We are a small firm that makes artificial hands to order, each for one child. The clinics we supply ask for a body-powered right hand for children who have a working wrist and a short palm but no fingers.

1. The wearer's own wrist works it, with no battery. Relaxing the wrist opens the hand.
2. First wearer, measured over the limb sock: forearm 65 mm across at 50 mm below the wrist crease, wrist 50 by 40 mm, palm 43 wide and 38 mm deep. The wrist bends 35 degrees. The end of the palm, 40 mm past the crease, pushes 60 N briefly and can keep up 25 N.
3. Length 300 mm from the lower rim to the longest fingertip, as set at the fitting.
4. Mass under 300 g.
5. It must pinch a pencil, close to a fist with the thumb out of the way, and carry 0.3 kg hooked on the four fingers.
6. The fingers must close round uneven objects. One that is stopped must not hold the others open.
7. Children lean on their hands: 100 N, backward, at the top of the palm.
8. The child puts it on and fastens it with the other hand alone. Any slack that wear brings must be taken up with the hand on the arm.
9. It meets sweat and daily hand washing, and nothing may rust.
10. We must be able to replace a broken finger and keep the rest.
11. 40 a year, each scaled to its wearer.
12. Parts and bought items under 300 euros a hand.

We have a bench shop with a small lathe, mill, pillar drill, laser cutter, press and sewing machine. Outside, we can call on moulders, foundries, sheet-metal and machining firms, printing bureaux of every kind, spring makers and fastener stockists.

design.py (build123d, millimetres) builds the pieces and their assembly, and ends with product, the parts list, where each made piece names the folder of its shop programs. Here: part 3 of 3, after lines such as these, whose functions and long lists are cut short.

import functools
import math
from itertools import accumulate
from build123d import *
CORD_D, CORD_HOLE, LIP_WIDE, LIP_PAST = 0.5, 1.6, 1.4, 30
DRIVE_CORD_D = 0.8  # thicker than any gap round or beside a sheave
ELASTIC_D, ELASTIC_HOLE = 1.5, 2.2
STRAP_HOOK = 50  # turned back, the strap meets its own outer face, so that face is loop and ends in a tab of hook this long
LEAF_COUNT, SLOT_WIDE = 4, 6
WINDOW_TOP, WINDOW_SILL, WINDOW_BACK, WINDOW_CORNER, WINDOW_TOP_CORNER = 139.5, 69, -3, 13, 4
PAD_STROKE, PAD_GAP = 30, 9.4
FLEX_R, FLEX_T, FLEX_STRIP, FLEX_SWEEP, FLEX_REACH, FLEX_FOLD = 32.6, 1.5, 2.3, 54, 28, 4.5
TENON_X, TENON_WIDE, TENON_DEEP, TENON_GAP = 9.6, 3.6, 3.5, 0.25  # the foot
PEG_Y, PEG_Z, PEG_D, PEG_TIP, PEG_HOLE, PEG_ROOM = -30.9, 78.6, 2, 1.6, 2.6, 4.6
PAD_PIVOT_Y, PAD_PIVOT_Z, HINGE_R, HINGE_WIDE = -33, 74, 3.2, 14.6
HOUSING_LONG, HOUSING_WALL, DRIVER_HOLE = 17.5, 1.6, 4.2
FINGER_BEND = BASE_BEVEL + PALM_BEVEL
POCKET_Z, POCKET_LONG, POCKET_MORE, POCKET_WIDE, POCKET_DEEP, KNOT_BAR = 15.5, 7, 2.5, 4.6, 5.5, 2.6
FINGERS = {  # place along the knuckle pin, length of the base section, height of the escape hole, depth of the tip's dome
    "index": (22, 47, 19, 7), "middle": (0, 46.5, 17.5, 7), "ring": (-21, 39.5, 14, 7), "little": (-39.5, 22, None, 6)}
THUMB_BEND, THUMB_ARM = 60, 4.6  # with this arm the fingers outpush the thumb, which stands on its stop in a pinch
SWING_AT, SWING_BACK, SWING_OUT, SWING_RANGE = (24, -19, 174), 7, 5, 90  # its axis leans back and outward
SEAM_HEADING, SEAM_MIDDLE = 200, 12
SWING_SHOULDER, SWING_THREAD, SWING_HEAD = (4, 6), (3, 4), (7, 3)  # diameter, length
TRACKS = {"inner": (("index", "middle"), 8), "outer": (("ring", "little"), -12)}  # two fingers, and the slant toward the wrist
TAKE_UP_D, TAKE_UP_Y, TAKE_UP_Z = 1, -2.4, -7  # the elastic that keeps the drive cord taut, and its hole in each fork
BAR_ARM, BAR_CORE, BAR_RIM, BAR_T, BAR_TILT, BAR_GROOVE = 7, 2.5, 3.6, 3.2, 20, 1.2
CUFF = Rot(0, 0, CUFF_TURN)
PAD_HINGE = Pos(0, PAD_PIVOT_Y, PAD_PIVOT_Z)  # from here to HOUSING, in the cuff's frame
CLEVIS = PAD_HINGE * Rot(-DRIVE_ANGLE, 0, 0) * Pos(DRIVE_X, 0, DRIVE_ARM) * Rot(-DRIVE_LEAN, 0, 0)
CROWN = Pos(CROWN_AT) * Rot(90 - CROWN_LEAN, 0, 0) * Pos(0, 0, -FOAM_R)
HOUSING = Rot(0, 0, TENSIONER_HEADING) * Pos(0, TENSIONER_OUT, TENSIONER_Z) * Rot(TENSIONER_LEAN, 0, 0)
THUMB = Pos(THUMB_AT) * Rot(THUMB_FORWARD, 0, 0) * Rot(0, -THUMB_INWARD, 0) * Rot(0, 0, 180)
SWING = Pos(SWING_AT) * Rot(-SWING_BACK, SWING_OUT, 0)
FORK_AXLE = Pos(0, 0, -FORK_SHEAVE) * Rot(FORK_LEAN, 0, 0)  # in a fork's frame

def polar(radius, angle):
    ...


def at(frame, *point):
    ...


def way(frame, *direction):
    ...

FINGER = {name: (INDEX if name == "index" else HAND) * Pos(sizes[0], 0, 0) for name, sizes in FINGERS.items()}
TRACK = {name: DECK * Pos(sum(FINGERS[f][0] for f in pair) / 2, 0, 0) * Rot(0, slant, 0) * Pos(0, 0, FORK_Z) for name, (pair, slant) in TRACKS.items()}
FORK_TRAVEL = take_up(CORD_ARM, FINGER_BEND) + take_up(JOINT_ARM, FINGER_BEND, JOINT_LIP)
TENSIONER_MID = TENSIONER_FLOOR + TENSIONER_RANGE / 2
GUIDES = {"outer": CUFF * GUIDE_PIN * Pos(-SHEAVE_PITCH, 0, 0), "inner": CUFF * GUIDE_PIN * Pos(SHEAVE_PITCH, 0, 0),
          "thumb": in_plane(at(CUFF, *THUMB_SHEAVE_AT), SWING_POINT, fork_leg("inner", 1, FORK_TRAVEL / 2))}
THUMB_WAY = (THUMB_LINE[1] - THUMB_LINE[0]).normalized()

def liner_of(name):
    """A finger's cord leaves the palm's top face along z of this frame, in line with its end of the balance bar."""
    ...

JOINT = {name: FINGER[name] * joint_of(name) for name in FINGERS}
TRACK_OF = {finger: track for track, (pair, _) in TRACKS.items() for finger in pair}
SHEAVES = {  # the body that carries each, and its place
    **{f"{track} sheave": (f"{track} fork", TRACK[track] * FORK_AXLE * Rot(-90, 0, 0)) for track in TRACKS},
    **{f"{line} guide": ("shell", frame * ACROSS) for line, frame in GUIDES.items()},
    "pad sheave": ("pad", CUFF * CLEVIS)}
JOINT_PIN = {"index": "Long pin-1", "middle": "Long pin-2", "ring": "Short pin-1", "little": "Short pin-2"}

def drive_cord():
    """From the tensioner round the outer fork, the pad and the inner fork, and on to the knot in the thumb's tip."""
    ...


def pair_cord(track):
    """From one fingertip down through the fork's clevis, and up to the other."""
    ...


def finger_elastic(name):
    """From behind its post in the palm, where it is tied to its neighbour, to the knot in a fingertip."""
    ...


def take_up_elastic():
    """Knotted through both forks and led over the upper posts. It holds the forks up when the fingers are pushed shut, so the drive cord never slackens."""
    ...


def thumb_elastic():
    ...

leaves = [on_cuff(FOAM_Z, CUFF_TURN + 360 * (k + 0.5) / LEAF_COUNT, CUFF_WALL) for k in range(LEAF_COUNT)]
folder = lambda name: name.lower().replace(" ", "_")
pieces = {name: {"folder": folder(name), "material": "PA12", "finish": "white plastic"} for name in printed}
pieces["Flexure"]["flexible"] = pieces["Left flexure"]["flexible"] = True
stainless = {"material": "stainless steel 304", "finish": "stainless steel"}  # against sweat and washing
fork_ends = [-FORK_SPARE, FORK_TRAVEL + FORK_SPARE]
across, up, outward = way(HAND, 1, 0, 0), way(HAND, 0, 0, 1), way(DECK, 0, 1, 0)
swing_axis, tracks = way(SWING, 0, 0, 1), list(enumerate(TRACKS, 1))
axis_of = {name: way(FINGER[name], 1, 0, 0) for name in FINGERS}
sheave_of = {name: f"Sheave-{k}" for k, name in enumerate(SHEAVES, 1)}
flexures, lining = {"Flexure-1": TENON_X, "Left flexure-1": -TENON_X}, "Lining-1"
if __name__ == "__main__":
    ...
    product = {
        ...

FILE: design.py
        "pieces": {
            **pieces,
            **{name: {"folder": folder(name), "material": "stainless steel 316", "finish": "stainless steel"} for name in ("Knuckle pin", "Index pin", "Long pin", "Short pin", "Guide pin")},
            "Sheave": {"folder": "sheave", "material": "acetal (POM)", "finish": "white plastic"},
            "Padding": {"folder": "padding", "material": "foam", "finish": "white foam"},
            "Lining": {"folder": "lining", "material": "foam", "finish": "white foam"},
            "Crown padding": {"folder": "crown_padding", "material": "foam", "finish": "white foam"},
            "Strap": {"bought": f"hook-and-loop cinch strap 10 x 330, loop with a hook tab {STRAP_HOOK} long on the same face", "material": "fabric", "finish": "white fabric", "grams": 2.2},
            "Sheave pin": {"bought": "ISO2338 2x8", **stainless},
            "Guide dowel": {"bought": "ISO2338 2x10", **stainless},
            "Dowel": {"bought": "ISO2338 2x8", **stainless},
            "Grooved pin": {"bought": "grooved pin ISO 8741 2 x 10, grooved over its lower half", **stainless, "grams": 0.25},
            "Cover screw": {"bought": "TAPPING 2.2x9.5", **stainless},
            "Tensioner screw": {"bought": "TAPPING 2.9x19", **stainless},
            "Insert": {"bought": "INSERT M3x5"},
            "Washer": {"bought": "ISO7089 M4", **stainless},
            "Disc springs": {"bought": "disc springs DIN 2093 B 8, five in series, free height 2.75, 100 N at 2.0", "material": "stainless spring steel 301", "finish": "stainless steel", "grams": 0.4},
            "Swing screw": {"bought": "shoulder screw 4 x 6, M3, hexagon socket, with nylon locking patch", **stainless, "grams": 1.7,
                            "threads": [{"male": True, "d": 3, "pitch": 0.5, "from": [0, 0, -SWING_SHOULDER[1]], "to": [0, 0, -SWING_SHOULDER[1] - SWING_THREAD[1]]}]},
            "Finger liner": {"bought": "PTFE tube 2 x 1, 8 long", "material": "PTFE", "finish": "white plastic", "grams": 0.04},
            "Thumb liner": {"bought": "PTFE tube 2 x 1.2, 5 long", "material": "PTFE", "finish": "white plastic", "grams": 0.03},
        },
        "bodies": {
            "shell": ["Shell-1"],
            "pad": ["Pad-1", "Short pin-3", "Sheave pin-1", lining, "Crown padding-1"],
            **{f"{track} fork": [f"Fork-{k}", f"Dowel-{k}", f"Dowel-{k + 2}"] for k, track in tracks},
            **{name: [copy] for name, copy in sheave_of.items()},
            **{f"{track} bar": [f"Balance bar-{k}"] for k, track in tracks},
            **{f"{name} base": [f"{name.title()} base-1"] for name in FINGERS},
            **{f"{name} tip": [f"{name.title()} tip-1", JOINT_PIN[name]] for name in FINGERS},
            "thumb base": ["Thumb base-1", "Grooved pin-1"],
            "thumb tip": ["Thumb tip-1", "Long pin-3"],
        },
        "joins": [
            *([name, "Shell-1", "glue"] for name in flexures), ["Strap-1", "Shell-1", "tie"],
            ["Insert-1", "Shell-1", "press"],  # it is melted in with a hot tip
            *([f"Padding-{k + 1}", "Shell-1", "glue"] for k in range(LEAF_COUNT)), [lining, "Pad-1", "glue"], ["Crown padding-1", "Pad-1", "glue"],
            *([name, "Shell-1", "press"] for name in ("Knuckle pin-1", "Index pin-1", "Guide pin-1", "Guide dowel-1", "Thumb liner-1", *(f"Finger liner-{k}" for k in (1, 2, 3, 4)))),
            *([JOINT_PIN[name], f"{name.title()} tip-1", "press"] for name in FINGERS),
            *([f"Dowel-{n}", f"Fork-{k}", "press"] for k, _ in tracks for n in (k, k + 2)),
            ["Long pin-3", "Thumb tip-1", "press"], ["Grooved pin-1", "Thumb base-1", "press"], ["Short pin-3", "Pad-1", "press"], ["Sheave pin-1", "Pad-1", "press"],
        ],
        "joints": [
            {"name": "thumb swing", "type": "hinge", "on": "shell", "moves": "thumb base", "at": SWING.position, "axis": swing_axis, "range": [0, SWING_RANGE],
             "holds_by": ["Washer-1", "Thumb base-1"]},
            {"name": "pad", "type": "hinge", "on": "shell", "moves": "pad", "at": (CUFF * PAD_HINGE).position, "axis": way(CUFF, 1, 0, 0), "range": [0, PAD_STROKE],
             "after": {"thumb swing": SWING_RANGE}},  # a fist; with the thumb opposed, two fingers stop on it and the other two close on
            *({"name": f"{track} fork", "type": "slide", "on": "shell", "moves": f"{track} fork", "at": TRACK[track].position, "axis": way(TRACK[track], 0, 0, -1),
               "range": fork_ends} for track in TRACKS),
            *({"name": f"{track} balance", "type": "hinge", "on": f"{track} fork", "moves": f"{track} bar", "at": TRACK[track].position, "axis": outward,
               "range": [-BAR_TILT, BAR_TILT], "holds_by": "load"} for track in TRACKS),
            *({"name": f"{name} knuckle", "type": "hinge", "on": "shell", "moves": f"{name} base", "at": FINGER[name].position, "axis": axis_of[name], "range": [0, FINGER_BEND]} for name in FINGERS),
            *({"name": f"{name} joint", "type": "hinge", "on": f"{name} base", "moves": f"{name} tip", "at": JOINT[name].position, "axis": axis_of[name], "range": [0, FINGER_BEND]} for name in FINGERS),
            {"name": "thumb joint", "type": "hinge", "on": "thumb base", "moves": "thumb tip", "at": THUMB.position, "axis": way(THUMB, 1, 0, 0), "range": [0, THUMB_BEND]},
            *({"name": name, "type": "hinge", "on": body, "moves": name, "at": place.position, "axis": way(place, 0, 0, 1)} for name, (body, place) in SHEAVES.items()),
        ],
        "stops": [
            *({"joint": "pad", "at": end, "between": ["Pad-1", "Shell-1"]} for end in (0, PAD_STROKE)),
            *({"joint": "thumb swing", "at": end, "between": ["Thumb base-1", "Shell-1"]} for end in (0, SWING_RANGE)),
            *({"joint": f"{name} knuckle", "at": end, "between": [f"{name.title()} base-1", "Shell-1"]} for name in FINGERS for end in (0, FINGER_BEND)),
            *({"joint": f"{name} joint", "at": end, "between": [f"{name.title()} tip-1", f"{name.title()} base-1"]} for name in FINGERS for end in (0, FINGER_BEND)),
            *({"joint": "thumb joint", "at": end, "between": ["Thumb tip-1", "Thumb base-1"]} for end in (0, THUMB_BEND)),
            *({"joint": f"{track} fork", "at": end, "between": [f"Fork-{k}", "Shell-1"]} for k, track in tracks for end in fork_ends),
            *({"joint": f"{track} balance", "at": end, "between": [f"Balance bar-{k}", f"Fork-{k}"]} for k, track in tracks for end in (-BAR_TILT, BAR_TILT)),
        ],
        # All five digits share one pull, and one that is stopped leaves its cord to the others. The knuckles close first, then the middle joints,
        # then the thumb; the ratios are those of a whole stroke
        "couples": [
            *({"follows": f"{track} fork", "drive": "pad", "ratio": FORK_TRAVEL / PAD_STROKE, "cable": True} for track in TRACKS),
            *({"follows": f"{name} {joint}", "drive": f"{TRACK_OF[name]} fork", "ratio": FINGER_BEND / FORK_TRAVEL, "cable": True} for name in FINGERS for joint in ("knuckle", "joint")),
            {"follows": "thumb joint", "drive": "pad", "ratio": THUMB_BEND / PAD_STROKE, "cable": True},
        ],
        "springs": [{"copy": name, "from": ["shell", at(CUFF, x, -FLEX_R + 2.2, WINDOW_SILL)], "to": ["pad", at(CUFF, math.copysign(HINGE_WIDE / 2 - 1.5, x), PEG_Y, PEG_Z)]} for name, x in flexures.items()],
        # The hand has no electric part: the wearer's wrist is its only supply, and letting go opens it.
        # Closing cords: braided UHMWPE; the drive cord 0.8 mm, 700 N, the fingers' 0.5 mm, 400 N. The drive cord hangs each fork in a bight, so the pad draws twice the forks' travel:
        # 32.7 mm in a full stroke, of which the digits take 31.6.
        # Return cords: elastic, 1.5 mm; a finger's is tied to 1.2 N open, 2 N in a fist, and the thumb's to 2.5 N. The forks' take-up is 1 mm, at 0.3 to 0.6 N.
        # The cords are threaded and knotted before the cover goes on. Every knot lies in an open pocket, at the tensioner's eye or under the cover;
        "cables": [
            {"d": DRIVE_CORD_D, "finish": "white plastic", "through": drive_cord()},
            *({"d": CORD_D, "finish": "white plastic", "through": pair_cord(track)} for track in TRACKS),
            {"d": TAKE_UP_D, "finish": "white rubber", "through": take_up_elastic()},
            *({"d": ELASTIC_D, "finish": "white rubber", "through": path} for path in (*map(finger_elastic, FINGERS), thumb_elastic())),
        ],
        "tools": [{"on": "Middle tip-1", "at": at(JOINT["middle"], 0, -10, POCKET_Z), "payload_kg": 0.3}],
        "order": [
            {"put": ["Shell-1"]},
            {"put": [sheave_of["outer guide"], sheave_of["inner guide"]], "path": [way(CUFF, 0, *polar(1, 125)) * 16, way(CUFF, 0, -1, 0) * 60]},
            {"put": ["Guide pin-1"], "from": way(CUFF, 1, 0, 0), "travel": 40},
            {"put": [sheave_of["thumb guide"]], "path": [way(GUIDES["thumb"], 0, 0, 1) * 19, way(CUFF, -1, -3, 0) * 60]},
            {"put": ["Guide dowel-1"], "from": way(GUIDES["thumb"], 1, 0, 0), "travel": 20},
            {"put": ["Tensioner screw-1"], "from": way(CUFF * HOUSING, 0, 1, 0), "travel": 15},
            {"put": ["Tensioner-1"], "path": [way(CUFF * HOUSING, 0, 0, 1) * (HOUSING_LONG - TENSIONER_MID + 0.3), way(CUFF * HOUSING, 0, 1, 0) * 15]},
            *({"put": [f"Finger liner-{k}"], "from": way(liner_of(name), 0, 0, 1), "travel": 20} for k, name in enumerate(FINGERS, 1)),
            {"put": ["Thumb liner-1"], "from": THUMB_WAY, "travel": 60},
            {"put": ["Insert-1"], "from": swing_axis, "travel": 40},
            *(step for k, track in tracks for step in (
                {"group": f"{track} fork", "steps": [
                    {"put": [f"Fork-{k}"]},
                    {"put": [f"Balance bar-{k}"], "from": way(TRACK[track], 0, 0, 1), "travel": 12},
                    {"put": [sheave_of[f"{track} sheave"]], "from": way(TRACK[track] * FORK_AXLE, 0, 0, -1), "travel": 12},
                    {"put": [f"Dowel-{k}"], "from": outward, "travel": 12},
                    {"put": [f"Dowel-{k + 2}"], "from": way(TRACK[track] * FORK_AXLE, 0, 1, 0), "travel": 12}]},
                {"put": [f"@{track} fork"], "from": outward, "travel": 35})),
            {"group": "thumb", "steps": [
                {"put": ["Thumb base-1"]},
                {"put": ["Thumb tip-1"], "from": way(THUMB, 0, 0, 1), "travel": 20},
                {"put": ["Long pin-3"], "from": way(THUMB, 1, 0, 0), "travel": 25}]},
            {"put": ["@thumb"], "from": way(SWING, *polar(1, SEAM_HEADING + 90), 0), "travel": 30},
            {"put": ["Grooved pin-1"], "from": swing_axis, "travel": 35},
            {"put": ["Washer-1"], "from": swing_axis, "travel": 20},
            {"put": ["Disc springs-1"], "from": swing_axis, "travel": 20},
            {"put": ["Swing screw-1"], "from": swing_axis, "travel": 25},
            *(step for name in FINGERS for step in (
                {"group": name, "steps": [
                    {"put": [f"{name.title()} base-1"]},
                    {"put": [f"{name.title()} tip-1"], "from": up, "travel": 20},
                    {"put": [JOINT_PIN[name]], "from": axis_of[name], "travel": 25}]},
                {"put": [f"@{name}"], "path": [up * 12, way(FINGER[name], 0, 1, 0) * 40]})),
            {"put": ["Knuckle pin-1"], "from": -across, "travel": 65},
            {"put": ["Index pin-1"], "from": axis_of["index"], "travel": 30},

            {"group": "pad", "steps": [
                {"put": ["Pad-1"]},
                {"put": [sheave_of["pad sheave"]], "from": way(CUFF * CLEVIS, 0, 1, 0), "travel": 14},
                {"put": ["Sheave pin-1"], "from": way(CUFF * CLEVIS, 0, 0, 1), "travel": 12},
                {"put": ["Crown padding-1"], "path": [way(CUFF * CROWN, 0, 0, -1) * 12, [0, 0, -60]]},
                *({"put": [name], "from": way(CUFF, x, 0, 0), "travel": 10} for name, x in flexures.items())]},
            {"put": ["@pad"], "path": [[0, 0, TENON_DEEP + 2], way(CUFF, 0, -1, 0) * 65]},
            {"put": ["Short pin-3"], "from": way(CUFF, 1, 0, 0), "travel": 25},
            {"put": ["Cover-1"], "from": outward, "travel": 25},
            {"put": [f"Cover screw-{k}" for k in (1, 2, 3)], "from": outward, "travel": 25},
            {"put": [lining], "path": [way(CUFF, 0, 1, 0) * 12, [0, 0, -110]]},
            {"put": ["Strap-1"], "in_place": "threaded"},
            *({"put": [f"Padding-{k}"], "path": [way(leaf, 0, 0, -1) * 12, [0, 0, -60]]} for k, leaf in enumerate(leaves, 1)),
        ],
        "show": [
            {"move": {"pad": 15.3}, "seconds": 0.9},  # a pinch
            {"move": {"pad": 0}, "seconds": 0.7},
            {"move": {"thumb swing": SWING_RANGE}, "seconds": 0.9},
            {"move": {"pad": PAD_STROKE}, "seconds": 1.4},  # a fist
            {"move": {"pad": 0}, "seconds": 1.2},
            {"move": {"thumb swing": 0}, "seconds": 0.9},
        ],
        "spec": {
            "size": [None, None, 300],
            "grams": 242,
            # The limb's end presses the crown's foam with 60 N, 40 mm from the hinge.
            "work": [{"drive": "pad", "by": "hand", "out": "middle knuckle", "travel": FINGER_BEND, "newtons": 120}],
            "loads": [  # 19 N turned round each sheave: two on the guide pin, and one on the dowel
                {"on": "Guide pin-1", "newtons": 76, "way": way(CUFF, 0, -1, 2)}, {"on": "Guide dowel-1", "newtons": 38, "way": way(GUIDES["thumb"], 0, 0, 1)}],
        },
    }
